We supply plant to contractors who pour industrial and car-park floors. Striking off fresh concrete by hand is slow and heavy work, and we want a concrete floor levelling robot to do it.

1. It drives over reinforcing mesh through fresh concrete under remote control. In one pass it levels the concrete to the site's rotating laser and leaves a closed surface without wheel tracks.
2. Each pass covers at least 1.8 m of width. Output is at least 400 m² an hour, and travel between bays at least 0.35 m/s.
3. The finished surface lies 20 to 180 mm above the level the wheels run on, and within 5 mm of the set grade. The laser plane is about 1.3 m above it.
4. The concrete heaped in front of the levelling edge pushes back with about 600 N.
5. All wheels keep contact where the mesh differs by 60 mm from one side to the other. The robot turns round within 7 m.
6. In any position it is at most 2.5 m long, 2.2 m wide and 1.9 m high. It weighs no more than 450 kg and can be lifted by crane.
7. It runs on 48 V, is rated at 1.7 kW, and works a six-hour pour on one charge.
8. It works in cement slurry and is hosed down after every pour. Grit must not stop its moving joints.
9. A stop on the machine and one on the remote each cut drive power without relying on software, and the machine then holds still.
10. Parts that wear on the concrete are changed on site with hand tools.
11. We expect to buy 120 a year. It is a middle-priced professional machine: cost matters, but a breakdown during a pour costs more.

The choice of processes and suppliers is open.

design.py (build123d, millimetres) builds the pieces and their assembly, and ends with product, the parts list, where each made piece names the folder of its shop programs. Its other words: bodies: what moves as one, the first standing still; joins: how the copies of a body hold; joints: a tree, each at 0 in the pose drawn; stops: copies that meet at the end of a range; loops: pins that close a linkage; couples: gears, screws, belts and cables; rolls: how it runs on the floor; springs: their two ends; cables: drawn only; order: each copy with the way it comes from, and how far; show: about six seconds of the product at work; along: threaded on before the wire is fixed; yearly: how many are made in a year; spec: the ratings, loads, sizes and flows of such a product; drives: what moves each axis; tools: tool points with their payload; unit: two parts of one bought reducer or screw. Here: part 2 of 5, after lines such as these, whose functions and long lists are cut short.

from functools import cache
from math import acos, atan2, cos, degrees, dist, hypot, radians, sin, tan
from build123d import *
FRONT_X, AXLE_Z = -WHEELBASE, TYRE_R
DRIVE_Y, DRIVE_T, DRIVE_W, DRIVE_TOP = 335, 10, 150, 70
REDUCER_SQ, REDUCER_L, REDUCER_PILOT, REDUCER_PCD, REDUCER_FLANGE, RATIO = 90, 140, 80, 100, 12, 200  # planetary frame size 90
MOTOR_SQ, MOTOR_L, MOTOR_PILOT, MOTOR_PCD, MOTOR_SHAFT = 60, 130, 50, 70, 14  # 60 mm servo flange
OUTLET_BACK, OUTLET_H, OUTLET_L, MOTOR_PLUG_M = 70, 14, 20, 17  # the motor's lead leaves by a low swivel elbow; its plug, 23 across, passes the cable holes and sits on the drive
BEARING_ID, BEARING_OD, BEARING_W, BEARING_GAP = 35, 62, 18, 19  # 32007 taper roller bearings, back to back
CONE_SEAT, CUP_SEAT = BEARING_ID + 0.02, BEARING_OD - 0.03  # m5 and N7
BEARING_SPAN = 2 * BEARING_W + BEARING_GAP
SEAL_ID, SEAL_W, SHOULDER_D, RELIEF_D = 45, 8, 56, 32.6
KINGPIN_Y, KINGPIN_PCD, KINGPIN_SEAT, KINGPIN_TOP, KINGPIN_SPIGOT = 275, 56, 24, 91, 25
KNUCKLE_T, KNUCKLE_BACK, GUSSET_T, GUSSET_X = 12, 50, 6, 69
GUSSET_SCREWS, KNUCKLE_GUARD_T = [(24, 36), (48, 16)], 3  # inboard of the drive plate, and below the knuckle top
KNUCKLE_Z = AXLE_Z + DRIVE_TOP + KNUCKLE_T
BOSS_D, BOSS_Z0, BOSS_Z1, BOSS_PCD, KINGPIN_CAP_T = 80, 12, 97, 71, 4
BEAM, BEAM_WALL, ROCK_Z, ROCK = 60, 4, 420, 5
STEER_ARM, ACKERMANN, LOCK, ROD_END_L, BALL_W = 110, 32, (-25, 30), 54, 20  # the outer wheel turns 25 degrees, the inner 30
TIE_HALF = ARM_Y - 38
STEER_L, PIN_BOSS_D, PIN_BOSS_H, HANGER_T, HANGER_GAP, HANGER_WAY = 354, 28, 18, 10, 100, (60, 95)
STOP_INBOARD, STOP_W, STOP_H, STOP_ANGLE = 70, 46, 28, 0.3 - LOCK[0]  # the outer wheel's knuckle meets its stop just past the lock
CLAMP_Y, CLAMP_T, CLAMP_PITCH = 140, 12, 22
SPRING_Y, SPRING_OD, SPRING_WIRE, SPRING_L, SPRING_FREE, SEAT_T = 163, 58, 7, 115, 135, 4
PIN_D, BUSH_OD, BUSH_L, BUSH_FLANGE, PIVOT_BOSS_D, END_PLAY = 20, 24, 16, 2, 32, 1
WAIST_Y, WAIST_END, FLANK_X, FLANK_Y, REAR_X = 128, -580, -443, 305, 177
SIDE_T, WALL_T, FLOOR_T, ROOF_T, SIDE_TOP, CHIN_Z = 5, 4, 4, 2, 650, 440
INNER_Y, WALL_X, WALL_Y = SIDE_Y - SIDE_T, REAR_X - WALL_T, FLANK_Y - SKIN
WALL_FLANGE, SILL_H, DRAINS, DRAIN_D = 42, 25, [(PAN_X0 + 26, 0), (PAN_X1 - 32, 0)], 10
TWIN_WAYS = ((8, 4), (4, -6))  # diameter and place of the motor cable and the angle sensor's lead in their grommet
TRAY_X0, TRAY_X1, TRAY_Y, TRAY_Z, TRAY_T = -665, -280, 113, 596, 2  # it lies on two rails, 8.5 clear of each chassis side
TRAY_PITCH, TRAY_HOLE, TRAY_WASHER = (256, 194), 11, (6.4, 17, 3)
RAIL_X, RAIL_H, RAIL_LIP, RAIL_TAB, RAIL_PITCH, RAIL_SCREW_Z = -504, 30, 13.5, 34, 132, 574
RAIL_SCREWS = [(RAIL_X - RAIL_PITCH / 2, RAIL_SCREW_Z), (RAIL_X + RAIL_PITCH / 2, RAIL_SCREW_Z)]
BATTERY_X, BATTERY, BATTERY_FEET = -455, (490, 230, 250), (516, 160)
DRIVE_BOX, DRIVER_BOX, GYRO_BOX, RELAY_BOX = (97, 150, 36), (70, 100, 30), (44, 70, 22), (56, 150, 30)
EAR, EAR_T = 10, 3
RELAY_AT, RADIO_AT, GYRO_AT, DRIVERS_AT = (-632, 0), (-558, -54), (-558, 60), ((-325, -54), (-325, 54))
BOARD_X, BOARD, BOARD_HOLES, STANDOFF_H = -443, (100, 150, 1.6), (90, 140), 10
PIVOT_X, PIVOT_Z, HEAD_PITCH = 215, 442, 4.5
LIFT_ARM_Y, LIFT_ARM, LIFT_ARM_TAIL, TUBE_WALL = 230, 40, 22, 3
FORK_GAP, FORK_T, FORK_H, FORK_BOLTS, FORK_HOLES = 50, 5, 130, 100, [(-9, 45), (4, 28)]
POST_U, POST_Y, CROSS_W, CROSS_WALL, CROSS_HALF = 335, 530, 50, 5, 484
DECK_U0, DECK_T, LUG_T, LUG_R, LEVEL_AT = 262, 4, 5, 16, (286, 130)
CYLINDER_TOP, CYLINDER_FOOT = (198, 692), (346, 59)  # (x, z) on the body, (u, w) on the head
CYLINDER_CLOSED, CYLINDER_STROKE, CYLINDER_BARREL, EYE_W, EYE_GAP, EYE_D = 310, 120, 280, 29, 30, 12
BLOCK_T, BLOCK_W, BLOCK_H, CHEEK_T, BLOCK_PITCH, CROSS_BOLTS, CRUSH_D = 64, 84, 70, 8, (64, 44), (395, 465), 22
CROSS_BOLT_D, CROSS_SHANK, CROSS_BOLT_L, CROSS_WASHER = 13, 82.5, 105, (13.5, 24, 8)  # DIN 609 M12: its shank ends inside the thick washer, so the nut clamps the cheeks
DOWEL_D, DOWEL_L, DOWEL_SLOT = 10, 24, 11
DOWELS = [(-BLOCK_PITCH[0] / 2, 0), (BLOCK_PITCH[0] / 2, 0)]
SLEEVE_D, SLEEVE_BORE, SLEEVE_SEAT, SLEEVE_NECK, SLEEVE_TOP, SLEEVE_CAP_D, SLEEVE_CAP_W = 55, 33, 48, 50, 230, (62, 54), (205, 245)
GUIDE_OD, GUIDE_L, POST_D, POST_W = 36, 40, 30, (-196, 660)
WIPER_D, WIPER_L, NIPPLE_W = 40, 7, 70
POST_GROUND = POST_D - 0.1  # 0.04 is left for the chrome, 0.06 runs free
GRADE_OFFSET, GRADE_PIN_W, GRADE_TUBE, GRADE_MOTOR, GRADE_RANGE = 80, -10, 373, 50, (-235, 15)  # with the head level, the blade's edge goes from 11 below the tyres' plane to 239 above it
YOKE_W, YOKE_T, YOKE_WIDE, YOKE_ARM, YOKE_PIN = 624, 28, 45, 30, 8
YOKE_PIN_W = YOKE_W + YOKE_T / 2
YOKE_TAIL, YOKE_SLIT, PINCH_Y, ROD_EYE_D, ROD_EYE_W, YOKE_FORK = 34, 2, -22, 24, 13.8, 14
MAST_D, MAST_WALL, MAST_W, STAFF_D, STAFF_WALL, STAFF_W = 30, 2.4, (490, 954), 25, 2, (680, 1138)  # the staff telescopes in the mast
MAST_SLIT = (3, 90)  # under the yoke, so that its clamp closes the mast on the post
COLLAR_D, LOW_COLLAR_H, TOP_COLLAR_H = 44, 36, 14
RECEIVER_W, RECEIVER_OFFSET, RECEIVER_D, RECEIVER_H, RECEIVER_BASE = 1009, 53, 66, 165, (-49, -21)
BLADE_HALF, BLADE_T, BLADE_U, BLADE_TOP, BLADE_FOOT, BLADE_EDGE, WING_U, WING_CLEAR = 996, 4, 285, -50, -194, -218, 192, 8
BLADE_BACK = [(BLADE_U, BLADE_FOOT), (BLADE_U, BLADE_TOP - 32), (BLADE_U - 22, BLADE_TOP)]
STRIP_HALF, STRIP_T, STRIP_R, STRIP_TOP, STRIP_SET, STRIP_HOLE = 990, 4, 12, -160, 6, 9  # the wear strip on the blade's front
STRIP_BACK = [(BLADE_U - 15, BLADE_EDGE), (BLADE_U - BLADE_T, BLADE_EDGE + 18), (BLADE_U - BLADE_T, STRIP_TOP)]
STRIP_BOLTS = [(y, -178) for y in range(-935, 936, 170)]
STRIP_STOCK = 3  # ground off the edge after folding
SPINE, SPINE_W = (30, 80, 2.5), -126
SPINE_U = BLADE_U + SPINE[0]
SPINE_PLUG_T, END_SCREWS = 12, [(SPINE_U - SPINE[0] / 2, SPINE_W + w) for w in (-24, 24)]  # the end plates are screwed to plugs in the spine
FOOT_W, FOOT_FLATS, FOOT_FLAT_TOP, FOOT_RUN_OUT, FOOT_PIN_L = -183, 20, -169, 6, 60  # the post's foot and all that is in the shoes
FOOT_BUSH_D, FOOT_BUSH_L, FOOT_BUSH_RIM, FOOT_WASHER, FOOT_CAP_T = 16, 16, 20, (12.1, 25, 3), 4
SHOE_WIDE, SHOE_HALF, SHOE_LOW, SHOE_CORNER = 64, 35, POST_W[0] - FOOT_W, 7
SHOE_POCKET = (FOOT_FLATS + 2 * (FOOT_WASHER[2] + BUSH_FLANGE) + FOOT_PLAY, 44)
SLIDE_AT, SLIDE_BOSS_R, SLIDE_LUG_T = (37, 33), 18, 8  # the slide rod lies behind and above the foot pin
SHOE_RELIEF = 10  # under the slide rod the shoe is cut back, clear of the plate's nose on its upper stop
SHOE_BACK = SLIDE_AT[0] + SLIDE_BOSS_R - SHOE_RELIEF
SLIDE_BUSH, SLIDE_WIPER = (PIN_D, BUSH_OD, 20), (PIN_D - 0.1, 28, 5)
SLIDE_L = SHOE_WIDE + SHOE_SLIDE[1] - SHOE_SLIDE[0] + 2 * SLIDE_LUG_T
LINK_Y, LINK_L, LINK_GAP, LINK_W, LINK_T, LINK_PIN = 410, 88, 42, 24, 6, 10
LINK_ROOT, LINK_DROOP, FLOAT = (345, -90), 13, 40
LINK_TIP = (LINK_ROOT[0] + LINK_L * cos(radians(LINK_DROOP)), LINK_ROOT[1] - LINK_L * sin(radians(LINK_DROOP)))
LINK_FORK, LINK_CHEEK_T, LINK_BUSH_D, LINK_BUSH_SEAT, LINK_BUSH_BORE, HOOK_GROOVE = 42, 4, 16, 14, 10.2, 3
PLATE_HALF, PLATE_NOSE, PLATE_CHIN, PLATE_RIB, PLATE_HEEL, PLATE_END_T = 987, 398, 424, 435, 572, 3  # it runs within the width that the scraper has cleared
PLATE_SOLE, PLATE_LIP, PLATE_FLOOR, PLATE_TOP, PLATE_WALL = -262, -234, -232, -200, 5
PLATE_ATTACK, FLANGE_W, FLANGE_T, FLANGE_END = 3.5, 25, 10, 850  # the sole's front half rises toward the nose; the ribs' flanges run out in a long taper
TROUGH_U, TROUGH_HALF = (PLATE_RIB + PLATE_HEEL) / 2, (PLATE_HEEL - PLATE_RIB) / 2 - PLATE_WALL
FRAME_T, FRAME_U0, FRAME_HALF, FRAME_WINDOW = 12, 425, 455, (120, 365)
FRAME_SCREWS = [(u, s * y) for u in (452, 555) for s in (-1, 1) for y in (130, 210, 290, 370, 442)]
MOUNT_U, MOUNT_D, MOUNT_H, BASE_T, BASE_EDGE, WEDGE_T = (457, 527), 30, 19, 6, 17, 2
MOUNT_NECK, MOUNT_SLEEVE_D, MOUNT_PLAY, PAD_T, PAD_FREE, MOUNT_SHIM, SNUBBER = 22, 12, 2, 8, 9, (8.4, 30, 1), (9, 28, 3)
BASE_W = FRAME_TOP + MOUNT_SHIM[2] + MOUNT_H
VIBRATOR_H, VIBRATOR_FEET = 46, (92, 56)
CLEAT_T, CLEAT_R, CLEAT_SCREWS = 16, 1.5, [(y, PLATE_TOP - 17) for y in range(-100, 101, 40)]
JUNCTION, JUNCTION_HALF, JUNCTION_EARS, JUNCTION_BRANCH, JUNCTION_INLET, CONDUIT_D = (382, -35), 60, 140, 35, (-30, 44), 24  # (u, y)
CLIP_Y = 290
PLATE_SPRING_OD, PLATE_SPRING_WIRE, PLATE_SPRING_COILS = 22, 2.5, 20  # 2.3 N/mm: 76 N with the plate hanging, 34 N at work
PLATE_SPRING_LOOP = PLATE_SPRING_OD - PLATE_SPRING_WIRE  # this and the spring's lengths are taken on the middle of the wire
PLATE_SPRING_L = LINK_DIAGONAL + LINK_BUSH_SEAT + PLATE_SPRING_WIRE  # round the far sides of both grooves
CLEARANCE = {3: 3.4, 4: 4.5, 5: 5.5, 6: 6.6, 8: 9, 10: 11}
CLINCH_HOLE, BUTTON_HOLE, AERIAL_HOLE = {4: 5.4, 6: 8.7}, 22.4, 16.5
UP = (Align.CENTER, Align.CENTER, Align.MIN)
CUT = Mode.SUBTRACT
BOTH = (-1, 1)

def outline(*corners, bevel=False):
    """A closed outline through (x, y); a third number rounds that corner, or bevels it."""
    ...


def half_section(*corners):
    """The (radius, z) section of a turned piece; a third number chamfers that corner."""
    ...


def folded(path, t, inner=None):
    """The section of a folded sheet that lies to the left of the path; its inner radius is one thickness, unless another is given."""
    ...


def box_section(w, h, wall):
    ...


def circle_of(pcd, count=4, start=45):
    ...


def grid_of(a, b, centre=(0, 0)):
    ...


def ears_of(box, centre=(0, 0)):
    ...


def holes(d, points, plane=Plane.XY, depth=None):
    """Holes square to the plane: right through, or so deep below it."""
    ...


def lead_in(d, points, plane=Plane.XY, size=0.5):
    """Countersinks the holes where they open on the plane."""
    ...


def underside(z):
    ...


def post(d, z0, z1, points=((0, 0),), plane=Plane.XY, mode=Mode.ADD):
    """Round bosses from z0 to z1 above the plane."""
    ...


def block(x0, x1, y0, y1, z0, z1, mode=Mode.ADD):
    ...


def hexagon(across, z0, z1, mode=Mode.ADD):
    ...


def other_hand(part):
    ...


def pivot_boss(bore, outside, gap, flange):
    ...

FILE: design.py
def make_kingpin():
    seat, top, spigot = CONE_SEAT / 2, KINGPIN_SEAT + BEARING_SPAN, KINGPIN_SPIGOT / 2 - 0.02
    with BuildPart() as piece:
        revolve(half_section((0, -8), (spigot, -8, 1), (spigot, 0), (36, 0, 0.5), (36, 10, 0.5), (SEAL_ID / 2, 10), (SEAL_ID / 2, KINGPIN_SEAT, 1), (seat, KINGPIN_SEAT), (seat, top - 1), (RELIEF_D / 2, top - 1),
                             (RELIEF_D / 2, top + 2), (BEARING_ID / 2, top + 2), (BEARING_ID / 2, KINGPIN_TOP, 1.2), (0, KINGPIN_TOP)), Axis.Z)
        holes(8, circle_of(KINGPIN_PCD))
    return piece.part


def make_kingpin_cap():
    with BuildPart() as piece:
        Cylinder(BOSS_D / 2 + 1, KINGPIN_CAP_T, align=UP)
        holes(CLEARANCE[4], circle_of(BOSS_PCD, 3, 0))
        holes(4, circle_of(44, 2, 90))
        holes(16, [(0, 0)])
    return piece.part


def make_knuckle_top():
    """About the kingpin, with +y toward the wheel and its top at z = 0."""
    edge, tip = DRIVE_Y - KINGPIN_Y, STEER_ARM + 18
    with BuildPart() as piece:
        extrude(outline((-DRIVE_W / 2, edge), (-tip, -20, 16), (-tip, -KNUCKLE_BACK, 16), (tip, -KNUCKLE_BACK, 16), (tip, -20, 16), (DRIVE_W / 2, edge)), amount=-KNUCKLE_T)
        holes(KINGPIN_SPIGOT, [(0, 0)])
        lead_in(KINGPIN_SPIGOT, [(0, 0)])
        holes(CLEARANCE[8], circle_of(KINGPIN_PCD))
        holes(EYE_D, [(s * STEER_ARM, -ACKERMANN) for s in BOTH])
    return piece.part


def make_knuckle_gusset():
    with BuildPart() as piece:
        extrude(outline((0, 0), (72, 0), (72, 8), (8, 76), (0, 76)), amount=GUSSET_T)
        holes(6, GUSSET_SCREWS)
    return piece.part


def make_right_knuckle_guard():
    """A trough under reducer and motor, about the kingpin like the knuckle top; its rear is cut back to swing past the battery pan."""
    t, plate = KNUCKLE_GUARD_T, DRIVE_Y - DRIVE_T - KINGPIN_Y
    x, top, low, cut_back = GUSSET_X + GUSSET_T / 2 + t, -KNUCKLE_T - 6, AXLE_Z - KNUCKLE_Z - REDUCER_SQ / 2 - 10, -120
    start, end = plate - 12, plate - REDUCER_L - MOTOR_L - 6
    with BuildPart() as piece:
        extrude(Plane.XZ.offset(-start) * folded([(-x, top), (-x, low), (x, low), (x, top)], t), amount=start - end)
        extrude(Plane.YZ * outline((-12, top + 5), (-12, top), (-46, top - 34, 10), (end - 5, top - 34), (end - 5, top + 5)), amount=x + 5, both=True, mode=CUT)
        extrude(outline((x - 2 * t, cut_back), (x + 5, cut_back), (x + 5, end - 5), (MOTOR_SQ / 2 + 2, end - 5)), amount=low - 5, mode=CUT)
        holes(CLEARANCE[6], [(plate - inboard, -KNUCKLE_T - below) for inboard, below in GUSSET_SCREWS], Plane.YZ)
        holes(12, [(0, y) for y in (-40, -140)])  # drains
    return piece.part


def make_left_knuckle_guard():
    return other_hand(make_right_knuckle_guard())


def make_steering_stop():
    """Hangs under the beam; the knuckle top's inboard edge meets its front edge."""
    with BuildPart() as piece:
        extrude(outline((0, 0), (0, -STOP_H, 2), (STOP_W, -STOP_H, 2), (STOP_W, 0)), amount=KNUCKLE_T)
    return piece.part


def make_cable_clamp():
    """Bought: its foot is z = 0, and the two leads run along x."""
    with BuildPart() as piece:
        Box(14, CLAMP_PITCH + 16, CLAMP_T, align=UP)
        for (d, _), s in zip(TWIN_WAYS, BOTH):
            holes(d, [(s * CLAMP_PITCH / 2, CLAMP_T / 2)], Plane.YZ)
        holes(CLEARANCE[4], [(0, 0)])
    return piece.part


def make_steering_lug():
    """Laps under the beam."""
    root, end = STEER_ARM - BEAM / 2, STEER_ARM + 10
    with BuildPart() as piece:
        extrude(outline((root, -32, 20), (end, -32, 6), (end, 32, 6), (root, 32, 20), (-18, 15, 15), (-18, -15, 15)), amount=KNUCKLE_T)
        holes(EYE_D, [(0, 0)])
    return piece.part


def make_pin_boss():
    """Lengthens the seat of a steering pin, which stands free at one end."""
    with BuildPart() as piece:
        revolve(half_section((EYE_D / 2, 0), (PIN_BOSS_D / 2, 0, 0.5), (PIN_BOSS_D / 2, PIN_BOSS_H, 0.5), (EYE_D / 2, PIN_BOSS_H)), Axis.Z)
    return piece.part


def make_tie_rod():
    with BuildPart() as piece:
        Cylinder(9, 2 * TIE_HALF)
        for s in BOTH:
            holes(12, [(0, 0)], Plane((0, 0, s * TIE_HALF), z_dir=(0, 0, s)), 24)
    return piece.part


def make_rod_end():
    """Bought: the ball's centre is the origin, and the shank points to +x."""
    with BuildPart() as piece:
        Cylinder(16, 12)
        post(12, 12, ROD_END_L, plane=Plane.YZ)
        Sphere(11.15, mode=CUT)
    return piece.part


def make_rod_end_ball():
    with BuildPart() as piece:
        Sphere(11.1)
        Cylinder(12, 16, mode=Mode.INTERSECT)
        Cylinder(7.7, BALL_W)
        holes(EYE_D, [(0, 0)])
    return piece.part


def coil_spring(outer, wire, length):  # drawn as its envelope
    with BuildPart() as piece:
        post(outer, 0, length)
        holes(outer - 2 * wire, [(0, 0)])
    return piece.part


def make_axle_spring():
    return coil_spring(SPRING_OD, SPRING_WIRE, SPRING_L)


def make_angle_sensor():
    with BuildPart() as piece:
        with BuildSketch():
            SlotCenterToCenter(44, 14, rotation=90)
        extrude(amount=3)
        post(32, 0, 16)
        post(15.6, -5, 0)
        holes(CLEARANCE[4], circle_of(44, 2, 90))
    return piece.part


# ---------------------------------------------------------------- Screw cylinder for lift and steering, bought; z runs from its rear eye
CYLINDER_MOTOR = -41


def make_cylinder_gear_case():
    with BuildPart() as piece:
        with BuildSketch(Plane.XY.offset(25)):
            with Locations((CYLINDER_MOTOR / 2, 0)):
                RectangleRounded(44 - CYLINDER_MOTOR, 46, 16)
        extrude(amount=75)
        with BuildSketch(Plane.XY.offset(56)):  # the cover's seam
            with Locations((CYLINDER_MOTOR / 2, 0)):
                RectangleRounded(46 - CYLINDER_MOTOR, 48, 17)
                RectangleRounded(42 - CYLINDER_MOTOR, 44, 15, mode=CUT)
        extrude(amount=1.5, mode=CUT)
        block(-12, 12, -EYE_W / 2, EYE_W / 2, 0, 25)
        post(24, -EYE_W / 2, EYE_W / 2, plane=Plane.XZ)
        holes(EYE_D, [(0, 0)], Plane.XZ)
    return piece.part


def make_cylinder_barrel():
    """With the motor beside it and the screw inside."""
    with BuildPart() as piece:
        post(38, 100, CYLINDER_BARREL - 14)
        post(35, CYLINDER_BARREL - 14, CYLINDER_BARREL - 12)
        post(38, CYLINDER_BARREL - 12, CYLINDER_BARREL)  # end cap, with the rod's wiper
        post(40, 100, CYLINDER_BARREL - 14, [(CYLINDER_MOTOR, 0)])
        block(CYLINDER_MOTOR, 0, -8, 8, 100, CYLINDER_BARREL - 14)
        post(30.1, 115, 135 + CYLINDER_STROKE, mode=CUT)
        post(20.1, 115, CYLINDER_BARREL, mode=CUT)
        post(12, 110, 130 + CYLINDER_STROKE)
    return piece.part


def make_cylinder_rod():
    """Its eye is the origin."""
    nut = 115 - CYLINDER_CLOSED
    with BuildPart() as piece:
        post(20, nut, -8)
        post(30, nut, nut + 20)
        post(24, -EYE_W / 2, EYE_W / 2, plane=Plane.XZ)
        post(12.2, nut, -40, mode=CUT)
        holes(EYE_D, [(0, 0)], Plane.XZ)
    return piece.part


# ---------------------------------------------------------------- Head frame and post guides; x is u and z is w
def make_arm_fork():
    """About the pivot."""
    foot, y = REAR_X - PIVOT_X, FORK_GAP / 2 + FORK_T
    with BuildPart() as piece:
        extrude(folded([(22, y), (foot, y), (foot, -y), (22, -y)], FORK_T), amount=FORK_H / 2, both=True)
        extrude(Plane.XZ * outline((foot - 5, -FORK_H / 2), (-8, -FORK_H / 2, 5), (22, -22, 5), (22, 22, 5), (-8, FORK_H / 2, 5), (foot - 5, FORK_H / 2)), amount=y + 5, both=True, mode=Mode.INTERSECT)
        holes(PIN_D, [(0, 0)], Plane.XZ)
        holes(CLEARANCE[6], FORK_HOLES, Plane.XZ)
        holes(CLEARANCE[10], [(0, s * FORK_BOLTS / 2) for s in BOTH], Plane.YZ)
    return piece.part


def make_lift_arm():
    with BuildPart() as piece:
        extrude(Plane.YZ.offset(-LIFT_ARM_TAIL) * box_section(LIFT_ARM, LIFT_ARM, TUBE_WALL), amount=LIFT_ARM_TAIL + POST_U - CROSS_W / 2)
        holes(PIVOT_BOSS_D + 0.2, [(0, 0)], Plane.XZ)
    return piece.part


def make_arm_boss():
    return pivot_boss(BUSH_OD, PIVOT_BOSS_D, FORK_GAP, BUSH_FLANGE)


def make_cross_beam():
    with BuildPart() as piece:
        extrude(Plane.XZ * box_section(CROSS_W, LIFT_ARM, CROSS_WALL), amount=CROSS_HALF, both=True)
        holes(CRUSH_D + 0.2, [(s * y, 0) for y in CROSS_BOLTS for s in BOTH], Plane.YZ)
        holes(4, [(y, 0) for s in BOTH for y in (JUNCTION[1] + s * JUNCTION_EARS / 2, s * CLIP_Y)], Plane.YZ.offset(CROSS_W / 2), CROSS_WALL)
    return piece.part


def crush_tube(stock=0):
    bore, end = CROSS_BOLT_D / 2, BLOCK_T / 2 + stock
    with BuildPart() as piece:
        revolve(half_section((bore, -end), (CRUSH_D / 2, -end, 0.5 + stock), (CRUSH_D / 2, end, 0.5 + stock), (bore, end)), Axis.Z)
    return piece.part


def make_crush_tube():  # it stands proud of the beam and its welds, and is faced to the guide block's thickness after welding
    return crush_tube()


def make_head_deck():
    rear, y = POST_U + CROSS_W / 2 - 4, LIFT_ARM_Y + LIFT_ARM / 2 - 5
    with BuildPart() as piece:
        extrude(outline((DECK_U0, -y, 5), (rear, -y, 5), (rear, y, 5), (DECK_U0, y, 5)), amount=DECK_T)
        holes(4, ears_of(GYRO_BOX, LEVEL_AT))
    return piece.part


def make_deck_lug():
    foot = LIFT_ARM / 2 + DECK_T - CYLINDER_FOOT[1]
    with BuildPart() as piece:
        extrude(outline((-26, foot), (8, foot), (LUG_R, -10, 10), (LUG_R, LUG_R, 15), (-LUG_R + 2, LUG_R, 12)), amount=LUG_T)
        holes(EYE_D, [(0, 0)])
    return piece.part


def cheek_blank():
    """About the post, with +x outboard."""
    inner, h, edge, tip = CROSS_BOLTS[0] - POST_Y - 18, BLOCK_H / 2, BLOCK_W / 2 + 2, GRADE_OFFSET + 18
    with BuildPart() as piece:
        extrude(outline((inner, -20, 5), (-edge, -h, 5), (edge, -h, 5), (tip, GRADE_PIN_W - 16, 10), (tip, GRADE_PIN_W + 16, 10), (edge, h, 5), (-edge, h, 5), (inner, 20, 5)), amount=CHEEK_T)
        holes(CLEARANCE[8], grid_of(*BLOCK_PITCH))
    return piece.part


CHEEK_FITS = [(CROSS_BOLT_D, [(y - POST_Y, 0) for y in CROSS_BOLTS]), (DOWEL_D, DOWELS[:1]), (EYE_D, [(GRADE_OFFSET, GRADE_PIN_W)])]


def make_guide_cheek():
    with BuildPart() as piece:
        add(cheek_blank())
        for d, spots in CHEEK_FITS:
            holes(d, spots)
        with BuildSketch():  # the inner dowel places the cheek; the outer one stands in a slot and only keeps it from turning
            with Locations(DOWELS[1]):
                SlotOverall(DOWEL_SLOT, DOWEL_D)
        extrude(amount=CHEEK_T, mode=CUT)
    return piece.part


def make_guide_block():
    with BuildPart() as piece:
        Box(BLOCK_T, BLOCK_W, BLOCK_H)
        holes(SLEEVE_SEAT, [(0, 0)])
        chamfer(piece.edges().filter_by(GeomType.CIRCLE).group_by(Axis.Z)[-1], 0.5)
        for s in BOTH:
            face = Plane((s * BLOCK_T / 2, 0, 0), x_dir=(0, 1, 0), z_dir=(s, 0, 0))
            holes(8, grid_of(*BLOCK_PITCH), face, 20)
            lead_in(DOWEL_D, DOWELS, face)
        holes(DOWEL_D, DOWELS, Plane.YZ)
    return piece.part


def make_sleeve():
    seat, neck, foot, bush = SLEEVE_SEAT / 2 + 0.04, SLEEVE_NECK / 2 + 0.04, -BLOCK_H / 2, GUIDE_OD / 2  # both 0.08 tight
    with BuildPart() as piece:
        revolve(half_section((WIPER_D / 2, foot, 0.5), (seat, foot, 1), (seat, -foot), (SLEEVE_D / 2, -foot), (SLEEVE_D / 2, SLEEVE_CAP_W[0]), (neck, SLEEVE_CAP_W[0]), (neck, SLEEVE_TOP, 1), (bush, SLEEVE_TOP, 0.5),
                             (bush, SLEEVE_TOP - GUIDE_L), (SLEEVE_BORE / 2, SLEEVE_TOP - GUIDE_L), (SLEEVE_BORE / 2, foot + WIPER_L + GUIDE_L), (bush, foot + WIPER_L + GUIDE_L), (bush, foot + WIPER_L, 0.5), (WIPER_D / 2, foot + WIPER_L)), Axis.Z)
        holes(6, [(0, NIPPLE_W)], Plane.YZ.offset(SLEEVE_D / 2), SLEEVE_D / 2)  # grease fills the room between the bushes and purges both wipers
    return piece.part


def make_sleeve_cap():
    (low, top), (skirt, crown), bore = SLEEVE_CAP_W, SLEEVE_CAP_D, POST_D / 2 + 0.5
    with BuildPart() as piece:
        revolve(half_section((SLEEVE_NECK / 2, low, 0.5), (skirt / 2, low, 0.5), (skirt / 2, top - 9, 1), (crown / 2, top - 9), (crown / 2, top, 1), (WIPER_D / 2, top, 0.5), (WIPER_D / 2, top - WIPER_L),
                             (bore, top - WIPER_L), (bore, SLEEVE_TOP), (SLEEVE_NECK / 2, SLEEVE_TOP)), Axis.Z)
    return piece.part


def make_grease_nipple():
    """Bought: DIN 71412 A, M6."""
    with BuildPart() as piece:
        revolve(half_section((0, -5.5), (3, -5.5, 0.5), (3, 3), (2.2, 3), (2.2, 6), (3.25, 7), (3.25, 10, 1.2), (0, 10)), Axis.Z)
        hexagon(7, 0, 3)
    return piece.part


def ring(bore, outside, length):
    with BuildPart() as piece:
        revolve(half_section((bore / 2, 0, 0.4), (outside / 2, 0, 0.4), (outside / 2, length, 0.4), (bore / 2, length, 0.4)), Axis.Z)
    return piece.part


def flanged_bush(bore, outside, length, rim, flange):
    """Bought: its flange stands on z = 0."""
    with BuildPart() as piece:
        revolve(half_section((bore / 2, flange - length, 0.3), (outside / 2, flange - length, 0.5), (outside / 2, 0), (rim / 2, 0), (rim / 2, flange), (bore / 2, flange, 0.3)), Axis.Z)
    return piece.part


def make_post():
    """Hardened and tempered to 38 HRC, 1000 MPa at yield. At working depth the four wheels' rated pull on one end of the blade gives 410 MPa, and catching that end at full speed 750."""
    r, spigot, end = POST_GROUND / 2, STAFF_D / 2, POST_W[0] - 1
    with BuildPart() as piece:
        revolve(half_section((0, POST_W[0]), (r, POST_W[0], 1), (r, MAST_W[0] - 5), (spigot, MAST_W[0]), (spigot, POST_W[1], 1), (0, POST_W[1])), Axis.Z)
        for s in BOTH:  # flats for the thrust washers
            extrude(Plane.XZ * outline((s * FOOT_FLATS / 2, end), (s * POST_D, end), (s * POST_D, FOOT_FLAT_TOP + FOOT_RUN_OUT), (s * FOOT_FLATS / 2, FOOT_FLAT_TOP + FOOT_RUN_OUT, FOOT_RUN_OUT)), amount=POST_D, both=True, mode=CUT)
        holes(EYE_D, [(0, FOOT_W)], Plane.YZ)
        holes(YOKE_PIN, [(0, YOKE_PIN_W)], Plane.YZ)
    return piece.part


def make_foot_pin():
    """Bought: ISO 8735, m6. It is tight in the post and turns in the shoe's bushes; the thread draws it out."""
    r, half = EYE_D / 2 + 0.01, FOOT_PIN_L / 2
    with BuildPart() as piece:
        revolve(half_section((0, -half), (r, -half, 1), (r, half, 0.5), (3, half), (3, half - 12), (0, half - 12)), Axis.Z)
    return piece.part


def make_foot_cap():
    """Bought: it shuts the foot pin's bore and keeps its grease in."""
    with BuildPart() as piece:
        revolve(half_section((0, 0), (FOOT_BUSH_D / 2, 0), (FOOT_BUSH_D / 2, -FOOT_CAP_T, 0.5), (FOOT_BUSH_D / 2 - 1.5, -FOOT_CAP_T), (FOOT_BUSH_D / 2 - 1.5, -1.5), (0, -1.5)), Axis.Z)
    return piece.part


def make_mast():
    """The lever at its foot takes up its play on the post; the thumb screw at its top sets the staff's height."""
    with BuildPart() as piece:
        post(MAST_D, *MAST_W)
        holes(MAST_D - 2 * MAST_WALL, [(0, 0)])
        holes(YOKE_PIN, [(0, YOKE_PIN_W)], Plane.YZ)
        with BuildSketch(Plane.XZ):
            with Locations((0, YOKE_PIN_W)):
                SlotCenterToCenter(MAST_SLIT[1], MAST_SLIT[0], rotation=90)
        extrude(amount=MAST_D, mode=CUT)
        holes(CLEARANCE[6], [(0, MAST_W[0] + LOW_COLLAR_H / 2)], Plane.YZ.offset(MAST_D), MAST_D)
        holes(CLEARANCE[6], [(0, MAST_W[1] - TOP_COLLAR_H / 2)], Plane.YZ, MAST_D)
    return piece.part


def make_staff():
    with BuildPart() as piece:
        post(STAFF_D, *STAFF_W)
        holes(STAFF_D - 2 * STAFF_WALL, [(0, 0)])
    return piece.part


def make_staff_plug():
    bore = STAFF_D / 2 - STAFF_WALL + 0.02
    with BuildPart() as piece:
        revolve(half_section((0, 2), (STAFF_D / 2, 2, 0.8), (STAFF_D / 2, 0), (bore, 0), (bore, -12, 0.8), (bore - 2, -12), (bore - 2, 0), (0, 0)), Axis.Z)
    return piece.part


def yoke_blank():
    side, arm, tip = YOKE_WIDE / 2, YOKE_ARM / 2, GRADE_OFFSET + 14
    half = [(side, -YOKE_TAIL, 4), (side, 20, 10), (arm, 40, 20), (arm, tip, 4)]
    with BuildPart() as piece:
        extrude(outline(*half, *[(-x, y, r) for x, y, r in half[::-1]]), amount=YOKE_T)
    return piece.part


def make_yoke():
    """A split clamp on mast and post, with a fork at +y: the post takes the offset's moment, and the grade cylinder, pinned at both ends, only pushes and pulls."""
    with BuildPart() as piece:
        add(yoke_blank())
        holes(MAST_D + 0.05, [(0, 0)])
        with BuildSketch():
            with Locations((0, GRADE_OFFSET)):
                SlotCenterToCenter(ROD_EYE_D + 6, YOKE_FORK, rotation=90)
        extrude(amount=YOKE_T, mode=CUT)
        holes(YOKE_PIN, [(y, YOKE_T / 2) for y in (0, GRADE_OFFSET)], Plane.YZ)
        holes(8, [(PINCH_Y, YOKE_T / 2)], Plane.YZ)
        holes(CLEARANCE[8], [(PINCH_Y, YOKE_T / 2)], Plane.YZ.offset(YOKE_WIDE / 2), YOKE_WIDE / 2)
        block(-YOKE_SLIT / 2, YOKE_SLIT / 2, -YOKE_TAIL, 0, 0, YOKE_T, CUT)
    return piece.part


def collar(height):
    with BuildPart() as piece:
        add(ring(MAST_D + 0.2, COLLAR_D, height))
        holes(6, [(0, height / 2)], Plane.YZ, COLLAR_D)
    return piece.part


def make_low_collar():
    return collar(LOW_COLLAR_H)


def make_top_collar():
    return collar(TOP_COLLAR_H)


def make_grade_case():
    """Bought: z runs from its foot pin, and the motor stands at +y."""
    top = GRADE_TUBE - 8
    with BuildPart() as piece:
        with BuildSketch(Plane.XY.offset(24)):
            with Locations((0, GRADE_MOTOR / 2)):
                SlotCenterToCenter(GRADE_MOTOR, 48, rotation=90)
        extrude(amount=34)
        with BuildSketch(Plane.XY.offset(58)):
            RectangleRounded(45, 45, 14)
        extrude(amount=GRADE_TUBE - 58)
        with BuildSketch(Plane.XY.offset(58)):  # the tube's slots for its end switches
            with PolarLocations(45 / 2, 4):
                Rectangle(3, 5)
        extrude(amount=top - 58, mode=CUT)
        with BuildSketch(Plane.XY.offset(top + 1)):  # the end cap's seam
            RectangleRounded(47, 47, 15)
            RectangleRounded(43, 43, 13, mode=CUT)
        extrude(amount=1, mode=CUT)
        post(7, GRADE_TUBE, GRADE_TUBE + 3, circle_of(42))  # the end cap's screws
        block(-7, 7, 20, 25, 272, 280)  # an end switch's clip
        post(42, 58, 78, [(0, GRADE_MOTOR)])
        post(22, 6, 24, [(0, GRADE_MOTOR + 4)])  # plug
        block(-20, 20, -12, 12, 0, 24)
        post(26, 0.2 - BLOCK_T / 2, BLOCK_T / 2 - 0.2, plane=Plane.YZ)
        holes(EYE_D, [(0, 0)], Plane.YZ)
        post(38.1, top - 20 + GRADE_RANGE[0] - GRADE_RANGE[1], top, mode=CUT)
        post(32.1, top, GRADE_TUBE, mode=CUT)
        post(12, 90, top - 7)  # ball screw
    return piece.part


def make_grade_motor():
    with BuildPart() as piece:
        post(40, 78, 128, [(0, GRADE_MOTOR)])
        fillet(piece.edges().group_by(Axis.Z)[-1], 3)
    return piece.part


def make_grade_rod():
    """Bought: it ends in an eye."""
    nut, top, eye = GRADE_TUBE - 28 - GRADE_RANGE[1], YOKE_W - GRADE_PIN_W - 4, YOKE_PIN_W - GRADE_PIN_W
    with BuildPart() as piece:
        post(32, nut, top)
        post(38, nut, nut + 20)
        with BuildSketch(Plane.YZ):
            with Locations((0, (top + eye) / 2)):
                SlotCenterToCenter(eye - top, ROD_EYE_D, rotation=90)
        extrude(amount=ROD_EYE_W / 2, both=True)
        holes(YOKE_PIN, [(0, eye)], Plane.YZ)
        post(12.2, nut, top - 20, mode=CUT)
    return piece.part

def make_receiver():
    """Bought: about its clamp on the staff."""
    with BuildPart() as piece:
        with BuildSketch(Plane.XY.offset(RECEIVER_BASE[1])):
            with Locations((RECEIVER_OFFSET, 0)):
                RegularPolygon(RECEIVER_D / 2, 8, major_radius=False, rotation=22.5)
            fillet(vertices(), 18)
        extrude(amount=RECEIVER_H)
        fillet(piece.edges().group_by(Axis.Z)[-1], 7)
        face = RECEIVER_OFFSET + RECEIVER_D / 2
        for z in range(22, 125, 21):  # height lamps
            block(face - 1, face + 1, -4, 4, z, z + 13, CUT)
        post(6, face - 2, face + 1, grid_of(9, 12, (0, -2)), Plane.YZ)  # keys
    return piece.part


def make_receiver_base():
    low, top = RECEIVER_BASE
    with BuildPart() as piece:
        post(72, low, top, [(RECEIVER_OFFSET, 0)])
        chamfer(piece.edges().group_by(Axis.Z)[0], 1)
        block(STAFF_D / 2 + 0.5, RECEIVER_OFFSET - RECEIVER_D / 2, -14, 14, low, 32)
        block(STAFF_D / 2 + 3, RECEIVER_OFFSET - RECEIVER_D / 2, -7, 7, 32, 120)
        post(RECEIVER_OFFSET * 2 - RECEIVER_D, -13, 13)
        post(18, -28, -10, plane=Plane.YZ)
        post(20, low - 16, low, [(RECEIVER_OFFSET, 0)])
        post(16, low - 46, low - 16, [(RECEIVER_OFFSET, 0)])  # plug
        holes(STAFF_D + 0.2, [(0, 0)])
        holes(8, [(0, 0)], Plane.YZ, 40)
    return piece.part


def make_clamp_screw():
    """Bought: its tip is the origin."""
    with BuildPart() as piece:
        post(8, 0, 25)
        post(13, 25, 44)
        post(6, -22, 22, [(0, 38)], Plane.XZ)
    return piece.part


def make_thumb_screw():
    """Bought: its tip is the origin."""
    with BuildPart() as piece:
        revolve(half_section((0, 0), (3, 0, 0.5), (3, 12), (6, 12), (5, 18, 1), (0, 18)), Axis.Z)
        extrude(Plane.YZ * outline((-4, 13), (4, 13), (14, 18, 3), (12, 25, 3), (3, 17), (-3, 17), (-12, 25, 3), (-14, 18, 3)), amount=1.5, both=True)
    return piece.part


def make_clamp_lever():
    with BuildPart() as piece:
        post(6, 0, 13)
        post(13, 13, 25)
        block(-4, 42, -4, 4, 19, 25)
    return piece.part


# ---------------------------------------------------------------- Scraper
def link_stop(angle, side):
    """Where a stop pin touches the edge of a link that stands at that angle, from the link's root."""
    spot = Vector(28, side * (LINK_W + LINK_PIN) / 2).rotate(Axis.Z, angle)
    return spot.X, spot.Y


LINK_STOPS = [(link_stop(-LINK_DROOP, -1)[0], link_stop(-LINK_DROOP, -1)[1] - LINK_GAP), link_stop(FLOAT - LINK_DROOP, 1)]


def make_blade():
    with BuildPart() as piece:
        extrude(Plane.XZ * folded(BLADE_BACK, BLADE_T), amount=BLADE_HALF, both=True)
        with BuildSketch(Plane.YZ.offset(BLADE_U)):
            with Locations(*STRIP_BOLTS):
                RectangleRounded(STRIP_HOLE, STRIP_HOLE, 1)
        extrude(amount=-BLADE_T, mode=CUT)
    return piece.part


def strip_blank():
    edge, knee = (Vector(*p) for p in STRIP_BACK[:2])
    with BuildPart() as piece:
        extrude(Plane.XZ * folded([edge + (edge - knee).normalized() * STRIP_STOCK, *STRIP_BACK[1:]], STRIP_T, STRIP_R), amount=STRIP_HALF, both=True)
        with BuildSketch(Plane.YZ.offset(knee.X)):
            with Locations(*[(y, w + STRIP_SET / 2) for y, w in STRIP_BOLTS]):
                RectangleRounded(STRIP_HOLE, STRIP_HOLE + STRIP_SET, 1)
        extrude(amount=-STRIP_T, mode=CUT)
    return piece.part


def make_wear_strip():
    """It is set to a straightedge on the welded scraper, let down in its slots as it wears, and then changed."""
    with BuildPart() as piece:
        add(strip_blank())
        split(bisect_by=Plane.XY.offset(BLADE_EDGE))
    return piece.part


def make_blade_spine():
    with BuildPart() as piece:
        extrude(Plane.XZ * box_section(*SPINE), amount=BLADE_HALF, both=True)
    return piece.part


def make_spine_plug():
    """Welded into the spine's end, ground flush with it and then tapped."""
    w, h, wall = SPINE
    with BuildPart() as piece:
        with BuildSketch():
            with Locations((SPINE_U - w / 2, SPINE_W)):
                RectangleRounded(w - 2 * wall - 0.2, h - 2 * wall - 0.2, wall)
        extrude(amount=SPINE_PLUG_T)
        holes(8, END_SCREWS)
    return piece.part


def make_blade_end():
    low, top = SPINE_W - SPINE[1] / 2, SPINE_W + SPINE[1] / 2
    with BuildPart() as piece:
        extrude(outline((WING_U, BLADE_TOP, 3), (WING_U, BLADE_EDGE + WING_CLEAR, 6), (BLADE_U - 6, BLADE_EDGE + WING_CLEAR, 3), (BLADE_U + 4, BLADE_FOOT - 2, 3), (BLADE_U + 4, low, 2), (SPINE_U, low, 3), (SPINE_U, top, 3),
                        (BLADE_U + 3, top, 2), (BLADE_U + 3, BLADE_BACK[1][1] + 4, 8), (BLADE_BACK[2][0] + 4, BLADE_TOP, 8)), amount=BLADE_T)
        holes(CLEARANCE[8], END_SCREWS)
    return piece.part


def make_blade_rib():
    u, low = BLADE_U - BLADE_T, STRIP_TOP + 6
    with BuildPart() as piece:
        extrude(outline((u, low), (u, -88), (u - 20, -88, 3), (u - 20, low, 3)), amount=BLADE_T)
        holes(8, [(u - 10, -128)])
    return piece.part


def foot_pocket():
    """The room for a post's foot in a shoe that is drawn about the foot pin, and the seats of the two bushes."""
    with BuildSketch() as pocket:
        RectangleRounded(*SHOE_POCKET, SHOE_CORNER)
    extrude(pocket.sketch, amount=SHOE_WIDE, both=True, mode=CUT)
    post(FOOT_BUSH_D, -SHOE_HALF, 2 * SHOE_HALF, plane=Plane.YZ, mode=CUT)


def make_pivot_shoe():
    """Welded under the spine and against the blade."""
    with BuildPart() as piece:
        block(BLADE_U - POST_U, SHOE_HALF, -SHOE_WIDE / 2, SHOE_WIDE / 2, SHOE_LOW, SPINE_W - SPINE[1] / 2 - FOOT_W)
        foot_pocket()
        lead_in(FOOT_BUSH_D, [(0, 0)], Plane.YZ.offset(SHOE_HALF))
    return piece.part


def make_sliding_shoe():  # it runs along its rod in two greased bushes behind wipers, so the posts may stand at unequal heights
    (u, w), r = SLIDE_AT, SLIDE_BOSS_R
    relief = (SHOE_BACK, SHOE_LOW, 2), (SHOE_BACK, w - r, 11), (u + r, w - r + SHOE_RELIEF, 12)
    with BuildPart() as piece:
        extrude(Plane.XZ * outline((-SHOE_HALF, SHOE_LOW, 2), *relief, (u + r, w + r, 12), (u - r, w + r, 12), (u - r, -SHOE_LOW, 11), (-SHOE_HALF, -SHOE_LOW, 2)), amount=SHOE_WIDE / 2, both=True)
        foot_pocket()
        holes(SLIDE_BUSH[1], [SLIDE_AT], Plane.XZ)
        for s in BOTH:
            side = Plane((u, s * SHOE_WIDE / 2, w), z_dir=(0, s, 0))
            holes(SLIDE_WIPER[1], [(0, 0)], side, SLIDE_WIPER[2])
            lead_in(SLIDE_WIPER[1], [(0, 0)], side)
        lead_in(FOOT_BUSH_D, [(0, 0)], Plane.YZ.offset(SHOE_BACK))
        holes(6, [(u, 0)], Plane.XY.offset(w + r), r)
    return piece.part


def make_slide_rod():
    r, half = SLIDE_WIPER[0] / 2, SLIDE_L / 2
    with BuildPart() as piece:
        revolve(half_section((0, -half), (r, -half, 1.5), (r, half, 1.5), (0, half)), Axis.Z)
        for s in BOTH:
            holes(8, [(0, 0)], Plane((0, 0, s * half), z_dir=(0, 0, s)), 16)
    return piece.part


def make_slide_lug():  # about the slide rod
    foot, r = SPINE_U - POST_U - SLIDE_AT[0], SLIDE_BOSS_R
    with BuildPart() as piece:
        extrude(outline((foot, -12), (r, -r, 15), (r, r - 4, 15), (foot, 40)), amount=SLIDE_LUG_T)
        holes(PIN_D, [(0, 0)])
    return piece.part


def make_link_hanger():
    """About the upper link's root."""
    foot = SPINE_U - LINK_ROOT[0]
    with BuildPart() as piece:
        extrude(outline((foot, -72), (foot, 2), (8, 39, 8), (30, 39, 10), (36, -76, 10), (0, -76, 10)), amount=LINK_CHEEK_T)
        holes(LINK_PIN, [(0, 0), (0, -LINK_GAP), *LINK_STOPS])
    return piece.part


# ---------------------------------------------------------------- Vibrating plate and its links
def make_link():
    with BuildPart() as piece:
        with BuildSketch():
            with Locations((LINK_L / 2, 0)):
                SlotCenterToCenter(LINK_L, LINK_W)
        extrude(amount=LINK_T)
        holes(LINK_BUSH_SEAT, [(0, 0), (LINK_L, 0)])
        for face in (Plane.XY.offset(LINK_T), underside(0)):
            lead_in(LINK_BUSH_SEAT, [(0, 0), (LINK_L, 0)], face, 0.4)
    return piece.part


LINK_INNER = LINK_FORK / 2 - LINK_T - 0.8


def make_link_bush():
    """Acetal on a stainless pin: it runs dry or wet, and cement doesn't bond to it. The groove in its middle takes a spring's loop."""
    half, bore, seat = (LINK_FORK - END_PLAY) / 2, LINK_BUSH_BORE / 2, LINK_BUSH_SEAT / 2 + 0.05  # 0.1 tight in the links, which closes the bore as much
    side = [(LINK_BUSH_SEAT / 2, HOOK_GROOVE / 2, 0), (LINK_BUSH_D / 2, HOOK_GROOVE / 2, 0), (LINK_BUSH_D / 2, LINK_INNER, 0), (seat, LINK_INNER, 0), (seat, half, 0.4), (bore, half, 0.3)]
    with BuildPart() as piece:
        revolve(half_section(*[(r, -z, k) for r, z, k in side[::-1]], *side), Axis.Z)
    return piece.part


def make_plate_spring():
    """A loop at each end slips over a link bush and drops into its groove."""
    wire, loop, outer = PLATE_SPRING_WIRE, PLATE_SPRING_LOOP, PLATE_SPRING_OD / 2
    with BuildPart() as piece:
        with Locations((0, 0, loop - wire / 2)):
            add(coil_spring(PLATE_SPRING_OD, wire, PLATE_SPRING_L - 2 * loop + wire))
        with BuildSketch(Plane.XZ):
            for z, inward in ((loop / 2, 1), (PLATE_SPRING_L - loop / 2, -1)):
                with Locations((0, z)):
                    Circle(outer)
                    Circle(outer - wire, mode=CUT)
                with Locations((loop / 2, z + inward * loop / 4)):
                    Rectangle(wire - 0.2, loop / 2)
            Rectangle(2 * PLATE_SPRING_OD, PLATE_SPRING_L, align=(Align.CENTER, Align.MIN), mode=Mode.INTERSECT)  # it ends on the middle of the wire
        extrude(amount=wire / 2, both=True)
    return piece.part


def make_bracket_cheek():
    """About the upper link's tip."""
    low, end = BASE_W - LINK_TIP[1], MOUNT_U[1] + BASE_EDGE - LINK_TIP[0]
    with BuildPart() as piece:
        extrude(outline((-14, low, 6), (end, low), (end, low + 20, 4), (6, 16, 10), (-14, 16, 12)), amount=LINK_CHEEK_T)
        holes(LINK_PIN, [(0, 0), (0, -LINK_GAP)])
    return piece.part


def make_bracket_base():
    with BuildPart() as piece:
        block(MOUNT_U[0] - BASE_EDGE, MOUNT_U[1] + BASE_EDGE, -LINK_FORK / 2, LINK_FORK / 2, 0, BASE_T)
        holes(MOUNT_NECK, [(u, 0) for u in MOUNT_U])
    return piece.part


def make_rubber_mount():
    """Bought: the bracket lies round its neck, squeezed between it and the rebound pad. The neck stands clear of the bolted sleeve, and bears on it only when the plate catches."""
    bore, top = MOUNT_SLEEVE_D / 2, MOUNT_H + BASE_T - (PAD_FREE - PAD_T)
    with BuildPart() as piece:
        revolve(half_section((bore, 0), (MOUNT_D / 2, 0, 1), (MOUNT_D / 2, MOUNT_H, 0.5), (MOUNT_NECK / 2, MOUNT_H), (MOUNT_NECK / 2, top, 0.5), (bore + MOUNT_PLAY, top), (bore + MOUNT_PLAY, MOUNT_H), (bore, 3)), Axis.Z)
    return piece.part


def make_rebound_pad():
    """Bought: over it lies the snubbing washer, which keeps the plate if the rubber fails."""
    bore = MOUNT_SLEEVE_D / 2
    with BuildPart() as piece:
        revolve(half_section((bore + MOUNT_PLAY, 0), (MOUNT_D / 2, 0, 0.5), (MOUNT_D / 2, PAD_FREE, 1), (bore, PAD_FREE), (bore, PAD_FREE - 2)), Axis.Z)
    return piece.part


def sole(u):
    return PLATE_SOLE + max(TROUGH_U - u, 0) * tan(radians(PLATE_ATTACK))


def flange_section(s):
    """The flange of the front rib (-1) or the rear one (1), from its top down to the trough's floor."""
    wall, tip = TROUGH_U + s * TROUGH_HALF, TROUGH_U + s * (TROUGH_HALF - FLANGE_W)
    return [(tip, PLATE_TOP, 1), (tip, PLATE_TOP - FLANGE_T, 1), (wall, PLATE_TOP - FLANGE_T, 1), (wall, PLATE_FLOOR, 2)]


PLATE_HULL = [(PLATE_NOSE, PLATE_LIP, 2), (PLATE_NOSE, PLATE_LIP - 6, 2), (PLATE_CHIN, sole(PLATE_CHIN), 10), (TROUGH_U, PLATE_SOLE, 100), (PLATE_HEEL, PLATE_SOLE, 2)]
PLATE_SECTION = [*PLATE_HULL, (PLATE_HEEL, PLATE_TOP, 1), *flange_section(1), *flange_section(-1)[::-1], (PLATE_RIB, PLATE_TOP, 1), (PLATE_RIB, PLATE_LIP + 4, 2)]
PLATE_VOIDS = [[(PLATE_NOSE + 6, PLATE_LIP - 5, 1), (PLATE_CHIN + 1, sole(PLATE_CHIN) + 4, 4), (PLATE_RIB, sole(PLATE_RIB) + 4, 2), (PLATE_RIB, PLATE_LIP - 1, 2)]] + [
    [(a, sole(a) + 4, 2), (b, sole(b) + 4, 2), (b, PLATE_FLOOR - 3, 2), (a, PLATE_FLOOR - 3, 2)] for a, b in ((TROUGH_U - TROUGH_HALF, TROUGH_U - 2), (TROUGH_U + 2, TROUGH_U + TROUGH_HALF))]


def plate_extrusion():
    with BuildPart() as piece:
        with BuildSketch(Plane.XZ):
            add(outline(*PLATE_SECTION))
            for void in PLATE_VOIDS:
                add(outline(*void), mode=CUT)
        extrude(amount=PLATE_HALF, both=True)
    return piece.part


def make_plate():
    """Only its end caps are welded on. With its trough full of concrete, its first bending mode is still one and a half times the vibrator's speed."""
    taper = [(TROUGH_HALF - FLANGE_W, FRAME_HALF), (TROUGH_HALF, FLANGE_END), (TROUGH_HALF, PLATE_HALF + 1)]
    with BuildPart() as piece:
        add(plate_extrusion())
        with BuildSketch(Plane.XY.offset(PLATE_TOP)):
            add(outline(*[(TROUGH_U + u, y) for u, y in taper], *[(TROUGH_U - u, y) for u, y in taper[::-1]]))
            mirror(about=Plane.XZ)
        extrude(amount=-FLANGE_T - 2, mode=CUT)
        holes(6, FRAME_SCREWS, Plane.XY.offset(PLATE_TOP), FLANGE_T)
        holes(CLEARANCE[8], grid_of(*VIBRATOR_FEET, (TROUGH_U, 0)) + [(MOUNT_U[0], s * LINK_Y) for s in BOTH], Plane.XY.offset(PLATE_TOP), FLANGE_T)
        holes(CLEARANCE[6], CLEAT_SCREWS, Plane.YZ)
    return piece.part


def make_plate_end():
    with BuildPart() as piece:
        extrude(outline(*PLATE_HULL, (PLATE_HEEL, PLATE_FLOOR, 2), (PLATE_RIB, PLATE_LIP + 4, 5)), amount=PLATE_END_T)
    return piece.part


def make_plate_frame():  # screwed on the ribs' flanges: a pad for the vibrator and one for each pair of mounts; the rails between them
    near, far = FRAME_WINDOW
    with BuildPart() as piece:
        with BuildSketch():
            add(outline((FRAME_U0, -FRAME_HALF, 4), (PLATE_HEEL, -FRAME_HALF, 4), (PLATE_HEEL, FRAME_HALF, 4), (FRAME_U0, FRAME_HALF, 4)))
            with Locations(*[(TROUGH_U, s * (near + far) / 2) for s in BOTH]):
                RectangleRounded(2 * (TROUGH_HALF - FLANGE_W), far - near, 12, mode=CUT)
            with Locations(*[(FRAME_U0, s * (near + far) / 2) for s in BOTH]):
                RectangleRounded(2 * (PLATE_RIB - FRAME_U0), far - near, 8, mode=CUT)
        extrude(amount=FRAME_T)
        holes(CLEARANCE[6], FRAME_SCREWS)
        holes(CLEARANCE[8], grid_of(*VIBRATOR_FEET, (TROUGH_U, 0)))
        holes(8, [(u, s * LINK_Y) for s in BOTH for u in MOUNT_U])
    return piece.part


def make_vibrator_cleat():  # about the trough's middle; under each flange, it takes the vibrator's screws and the row in the plate's wall
    with BuildPart() as piece:
        with BuildSketch(Plane.XZ):
            with Locations((TROUGH_HALF - FLANGE_W / 2, PLATE_TOP - FLANGE_T - CLEAT_T / 2)):
                RectangleRounded(FLANGE_W, CLEAT_T, CLEAT_R)
        extrude(amount=FRAME_WINDOW[0], both=True)
        holes(6, CLEAT_SCREWS, Plane.YZ.offset(TROUGH_HALF), 13)
        holes(8, grid_of(*VIBRATOR_FEET)[2:])
    return piece.part


def make_vibrator_case():
    """Bought: about its shaft, which lies along y."""
    with BuildPart() as piece:
        post(72, -45, 45, plane=Plane.XZ)
        block(-24, 24, -38, 38, -VIBRATOR_H, -20)
        for s in BOTH:
            block(-56, 56, s * VIBRATOR_FEET[1] / 2 - 10, s * VIBRATOR_FEET[1] / 2 + 10, -VIBRATOR_H, 10 - VIBRATOR_H)
        block(-18, 18, -22, 22, 25, 52)
        post(34.4, -32, 32, plane=Plane.XZ, mode=CUT)
        holes(12.06, [(0, 0)], Plane.XZ)
        holes(CLEARANCE[8], grid_of(*VIBRATOR_FEET))
    return piece.part


def make_vibrator_cap():
    with BuildPart() as piece:
        revolve(Plane.XZ * outline((0, 92), (34, 92, 8), (34, 45), (32.5, 45), (32.5, 90.5, 6.5), (0, 90.5)), Axis.Z)
    return piece.part


def make_vibrator_rotor():
    with BuildPart() as piece:
        post(12, -82, 82, plane=Plane.XZ)
        post(34, -31.95, 31.95, plane=Plane.XZ)
        for z0, z1 in ((-80, -48), (48, 80)):  # eccentric weights
            post(40, z0, z1, [(0, -10)], Plane.XZ)
    return piece.part


def make_control_tray():
    with BuildPart() as piece:
        extrude(Plane.YZ.offset(TRAY_X0) * folded([(-TRAY_Y, TRAY_Z + 30), (-TRAY_Y, TRAY_Z - TRAY_T), (TRAY_Y, TRAY_Z - TRAY_T), (TRAY_Y, TRAY_Z + 30)], TRAY_T), amount=TRAY_X1 - TRAY_X0)
        holes(TRAY_HOLE, grid_of(*TRAY_PITCH, (RAIL_X, 0)))
        holes(CLINCH_HOLE[4], ears_of(RELAY_BOX, RELAY_AT) + ears_of(GYRO_BOX, GYRO_AT) + [p for centre in (RADIO_AT, *DRIVERS_AT) for p in ears_of(DRIVER_BOX, centre)])
        holes(4.2, grid_of(*BOARD_HOLES, (BOARD_X, 0)))
    return piece.part


def make_tray_rail():
    """About its middle. Its nuts lie underneath, so the tray's screws draw them into the sheet; it is unscrewed to lift the battery out."""
    top, tip = TRAY_Z - TRAY_T, TRAY_PITCH[1] / 2 - 11
    with BuildPart() as piece:
        extrude(Plane.YZ * folded([(INNER_Y, top - RAIL_H), (INNER_Y, top), (tip, top)], TRAY_T), amount=(TRAY_PITCH[0] + RAIL_TAB) / 2, both=True)
        with BuildSketch(Plane.XY.offset(top)):  # room for the nuts under the tray
            RectangleRounded(TRAY_PITCH[0] - RAIL_TAB, 2 * (INNER_Y - RAIL_LIP), 4)
        extrude(amount=-TRAY_T, mode=CUT)
        holes(CLINCH_HOLE[6], grid_of(*TRAY_PITCH)[1::2])
        holes(CLEARANCE[5], [(x - RAIL_X, z) for x, z in RAIL_SCREWS], Plane.XZ)
    return piece.part


def make_controller_board():
    with BuildPart() as piece:
        Box(*BOARD, align=UP)
        holes(3.2, grid_of(*BOARD_HOLES))
    return piece.part


def terminal(box, k, count):
    """The middle of a unit's plug or stud, on its top."""
    return 0, (k - (count - 1) / 2) * (box[1] - 2 * EAR) / count, box[2] + 8


def cased_unit(box, plugs):
    """A bought unit with two ears and a row of keyed plugs or covered studs on top."""
    w, l, h = box
    with BuildPart() as piece:
        with BuildSketch():
            RectangleRounded(w, l, 4)
        extrude(amount=EAR_T)
        with BuildSketch():
            RectangleRounded(w, l - 2 * EAR, 3)
        extrude(amount=h)
        holes(CLEARANCE[4], ears_of(box))
        for k in range(plugs):
            y, half = terminal(box, k, plugs)[1], (l - 2 * EAR) / plugs / 2 - 3
            block(-w / 3, w / 3, y - half, y + half, h, h + 8)
    return piece.part


def make_servo_drive():
    """Bought: its outboard terminal is the motor's socket."""
    x, y, z = terminal(DRIVE_BOX, 2, 3)
    with BuildPart() as piece:
        add(cased_unit(DRIVE_BOX, 3))
        post(MOTOR_PLUG_M, z, z + 16, [(x, y)])
    return piece.part


def make_battery():
    l, w, h = BATTERY
    with BuildPart() as piece:
        with BuildSketch():
            RectangleRounded(l, w, 10)
        extrude(amount=h)
        with Locations(*[(0, s * BATTERY_FEET[1] / 2) for s in BOTH]):
            Box(BATTERY_FEET[0] + 20, 40, 4, align=UP)
        holes(CLEARANCE[6], grid_of(*BATTERY_FEET))
        post(24, l / 2, l / 2 + 14, [(y, h - 40) for y in (-50, 0, 50)], Plane.YZ)  # plus, charging and data, minus
        for x in (-l / 3, l / 3):  # lifting handles
            block(x - 8, x + 8, -45, 45, h, h + 30)
            block(x - 8, x + 8, -37, 37, h, h + 22, CUT)
    return piece.part


def make_drain_valve():
    """Bought: a rubber duckbill; its groove begins at z = 0."""
    r = DRAIN_D / 2
    with BuildPart() as piece:
        revolve(half_section((0, -14), (r - 3, -14), (r, -3), (r + 1.5, 0), (r, 0), (r, FLOOR_T), (r + 3, FLOOR_T), (r + 3, FLOOR_T + 1), (r - 2, FLOOR_T + 1), (r - 2, -3), (0, -13)), Axis.Z)
    return piece.part


def make_junction():
    """Bought: about the middle of its run, with its foot toward -x."""
    foot = POST_U + CROSS_W / 2 - JUNCTION[0]
    with BuildPart() as piece:
        post(32, -JUNCTION_HALF, JUNCTION_HALF, plane=Plane.XZ)
        chamfer(piece.edges().filter_by(GeomType.CIRCLE), 3)
        post(30, 0, JUNCTION_INLET[1] + 15, [(0, -JUNCTION_BRANCH)])
        post(28, JUNCTION_INLET[0], 0, [(-JUNCTION_BRANCH, JUNCTION_INLET[1])], Plane.YZ)
        post(16, -26, 26, [(0, JUNCTION_BRANCH)])
        block(foot, -8, -45, 45, -10, 10)
        block(foot, foot + EAR_T, -JUNCTION_EARS / 2 - 6, JUNCTION_EARS / 2 + 6, -10, 10)
        holes(CLEARANCE[4], [(s * JUNCTION_EARS / 2, 0) for s in BOTH], Plane.YZ.offset(foot + EAR_T), EAR_T)
    return piece.part


def grommet(hole, t, *ways):
    """Bought: its groove begins at z = 0; each way through it is a (diameter, x)."""
    groove, rim = hole / 2, hole / 2 + 3
    with BuildPart() as piece:
        revolve(half_section((0, -3), (rim, -3, 1.5), (rim, 0), (groove, 0), (groove, t), (rim, t), (rim, t + 3, 1.5), (0, t + 3)), Axis.Z)
        for d, x in ways:
            holes(d, [(x, 0)])
    return piece.part
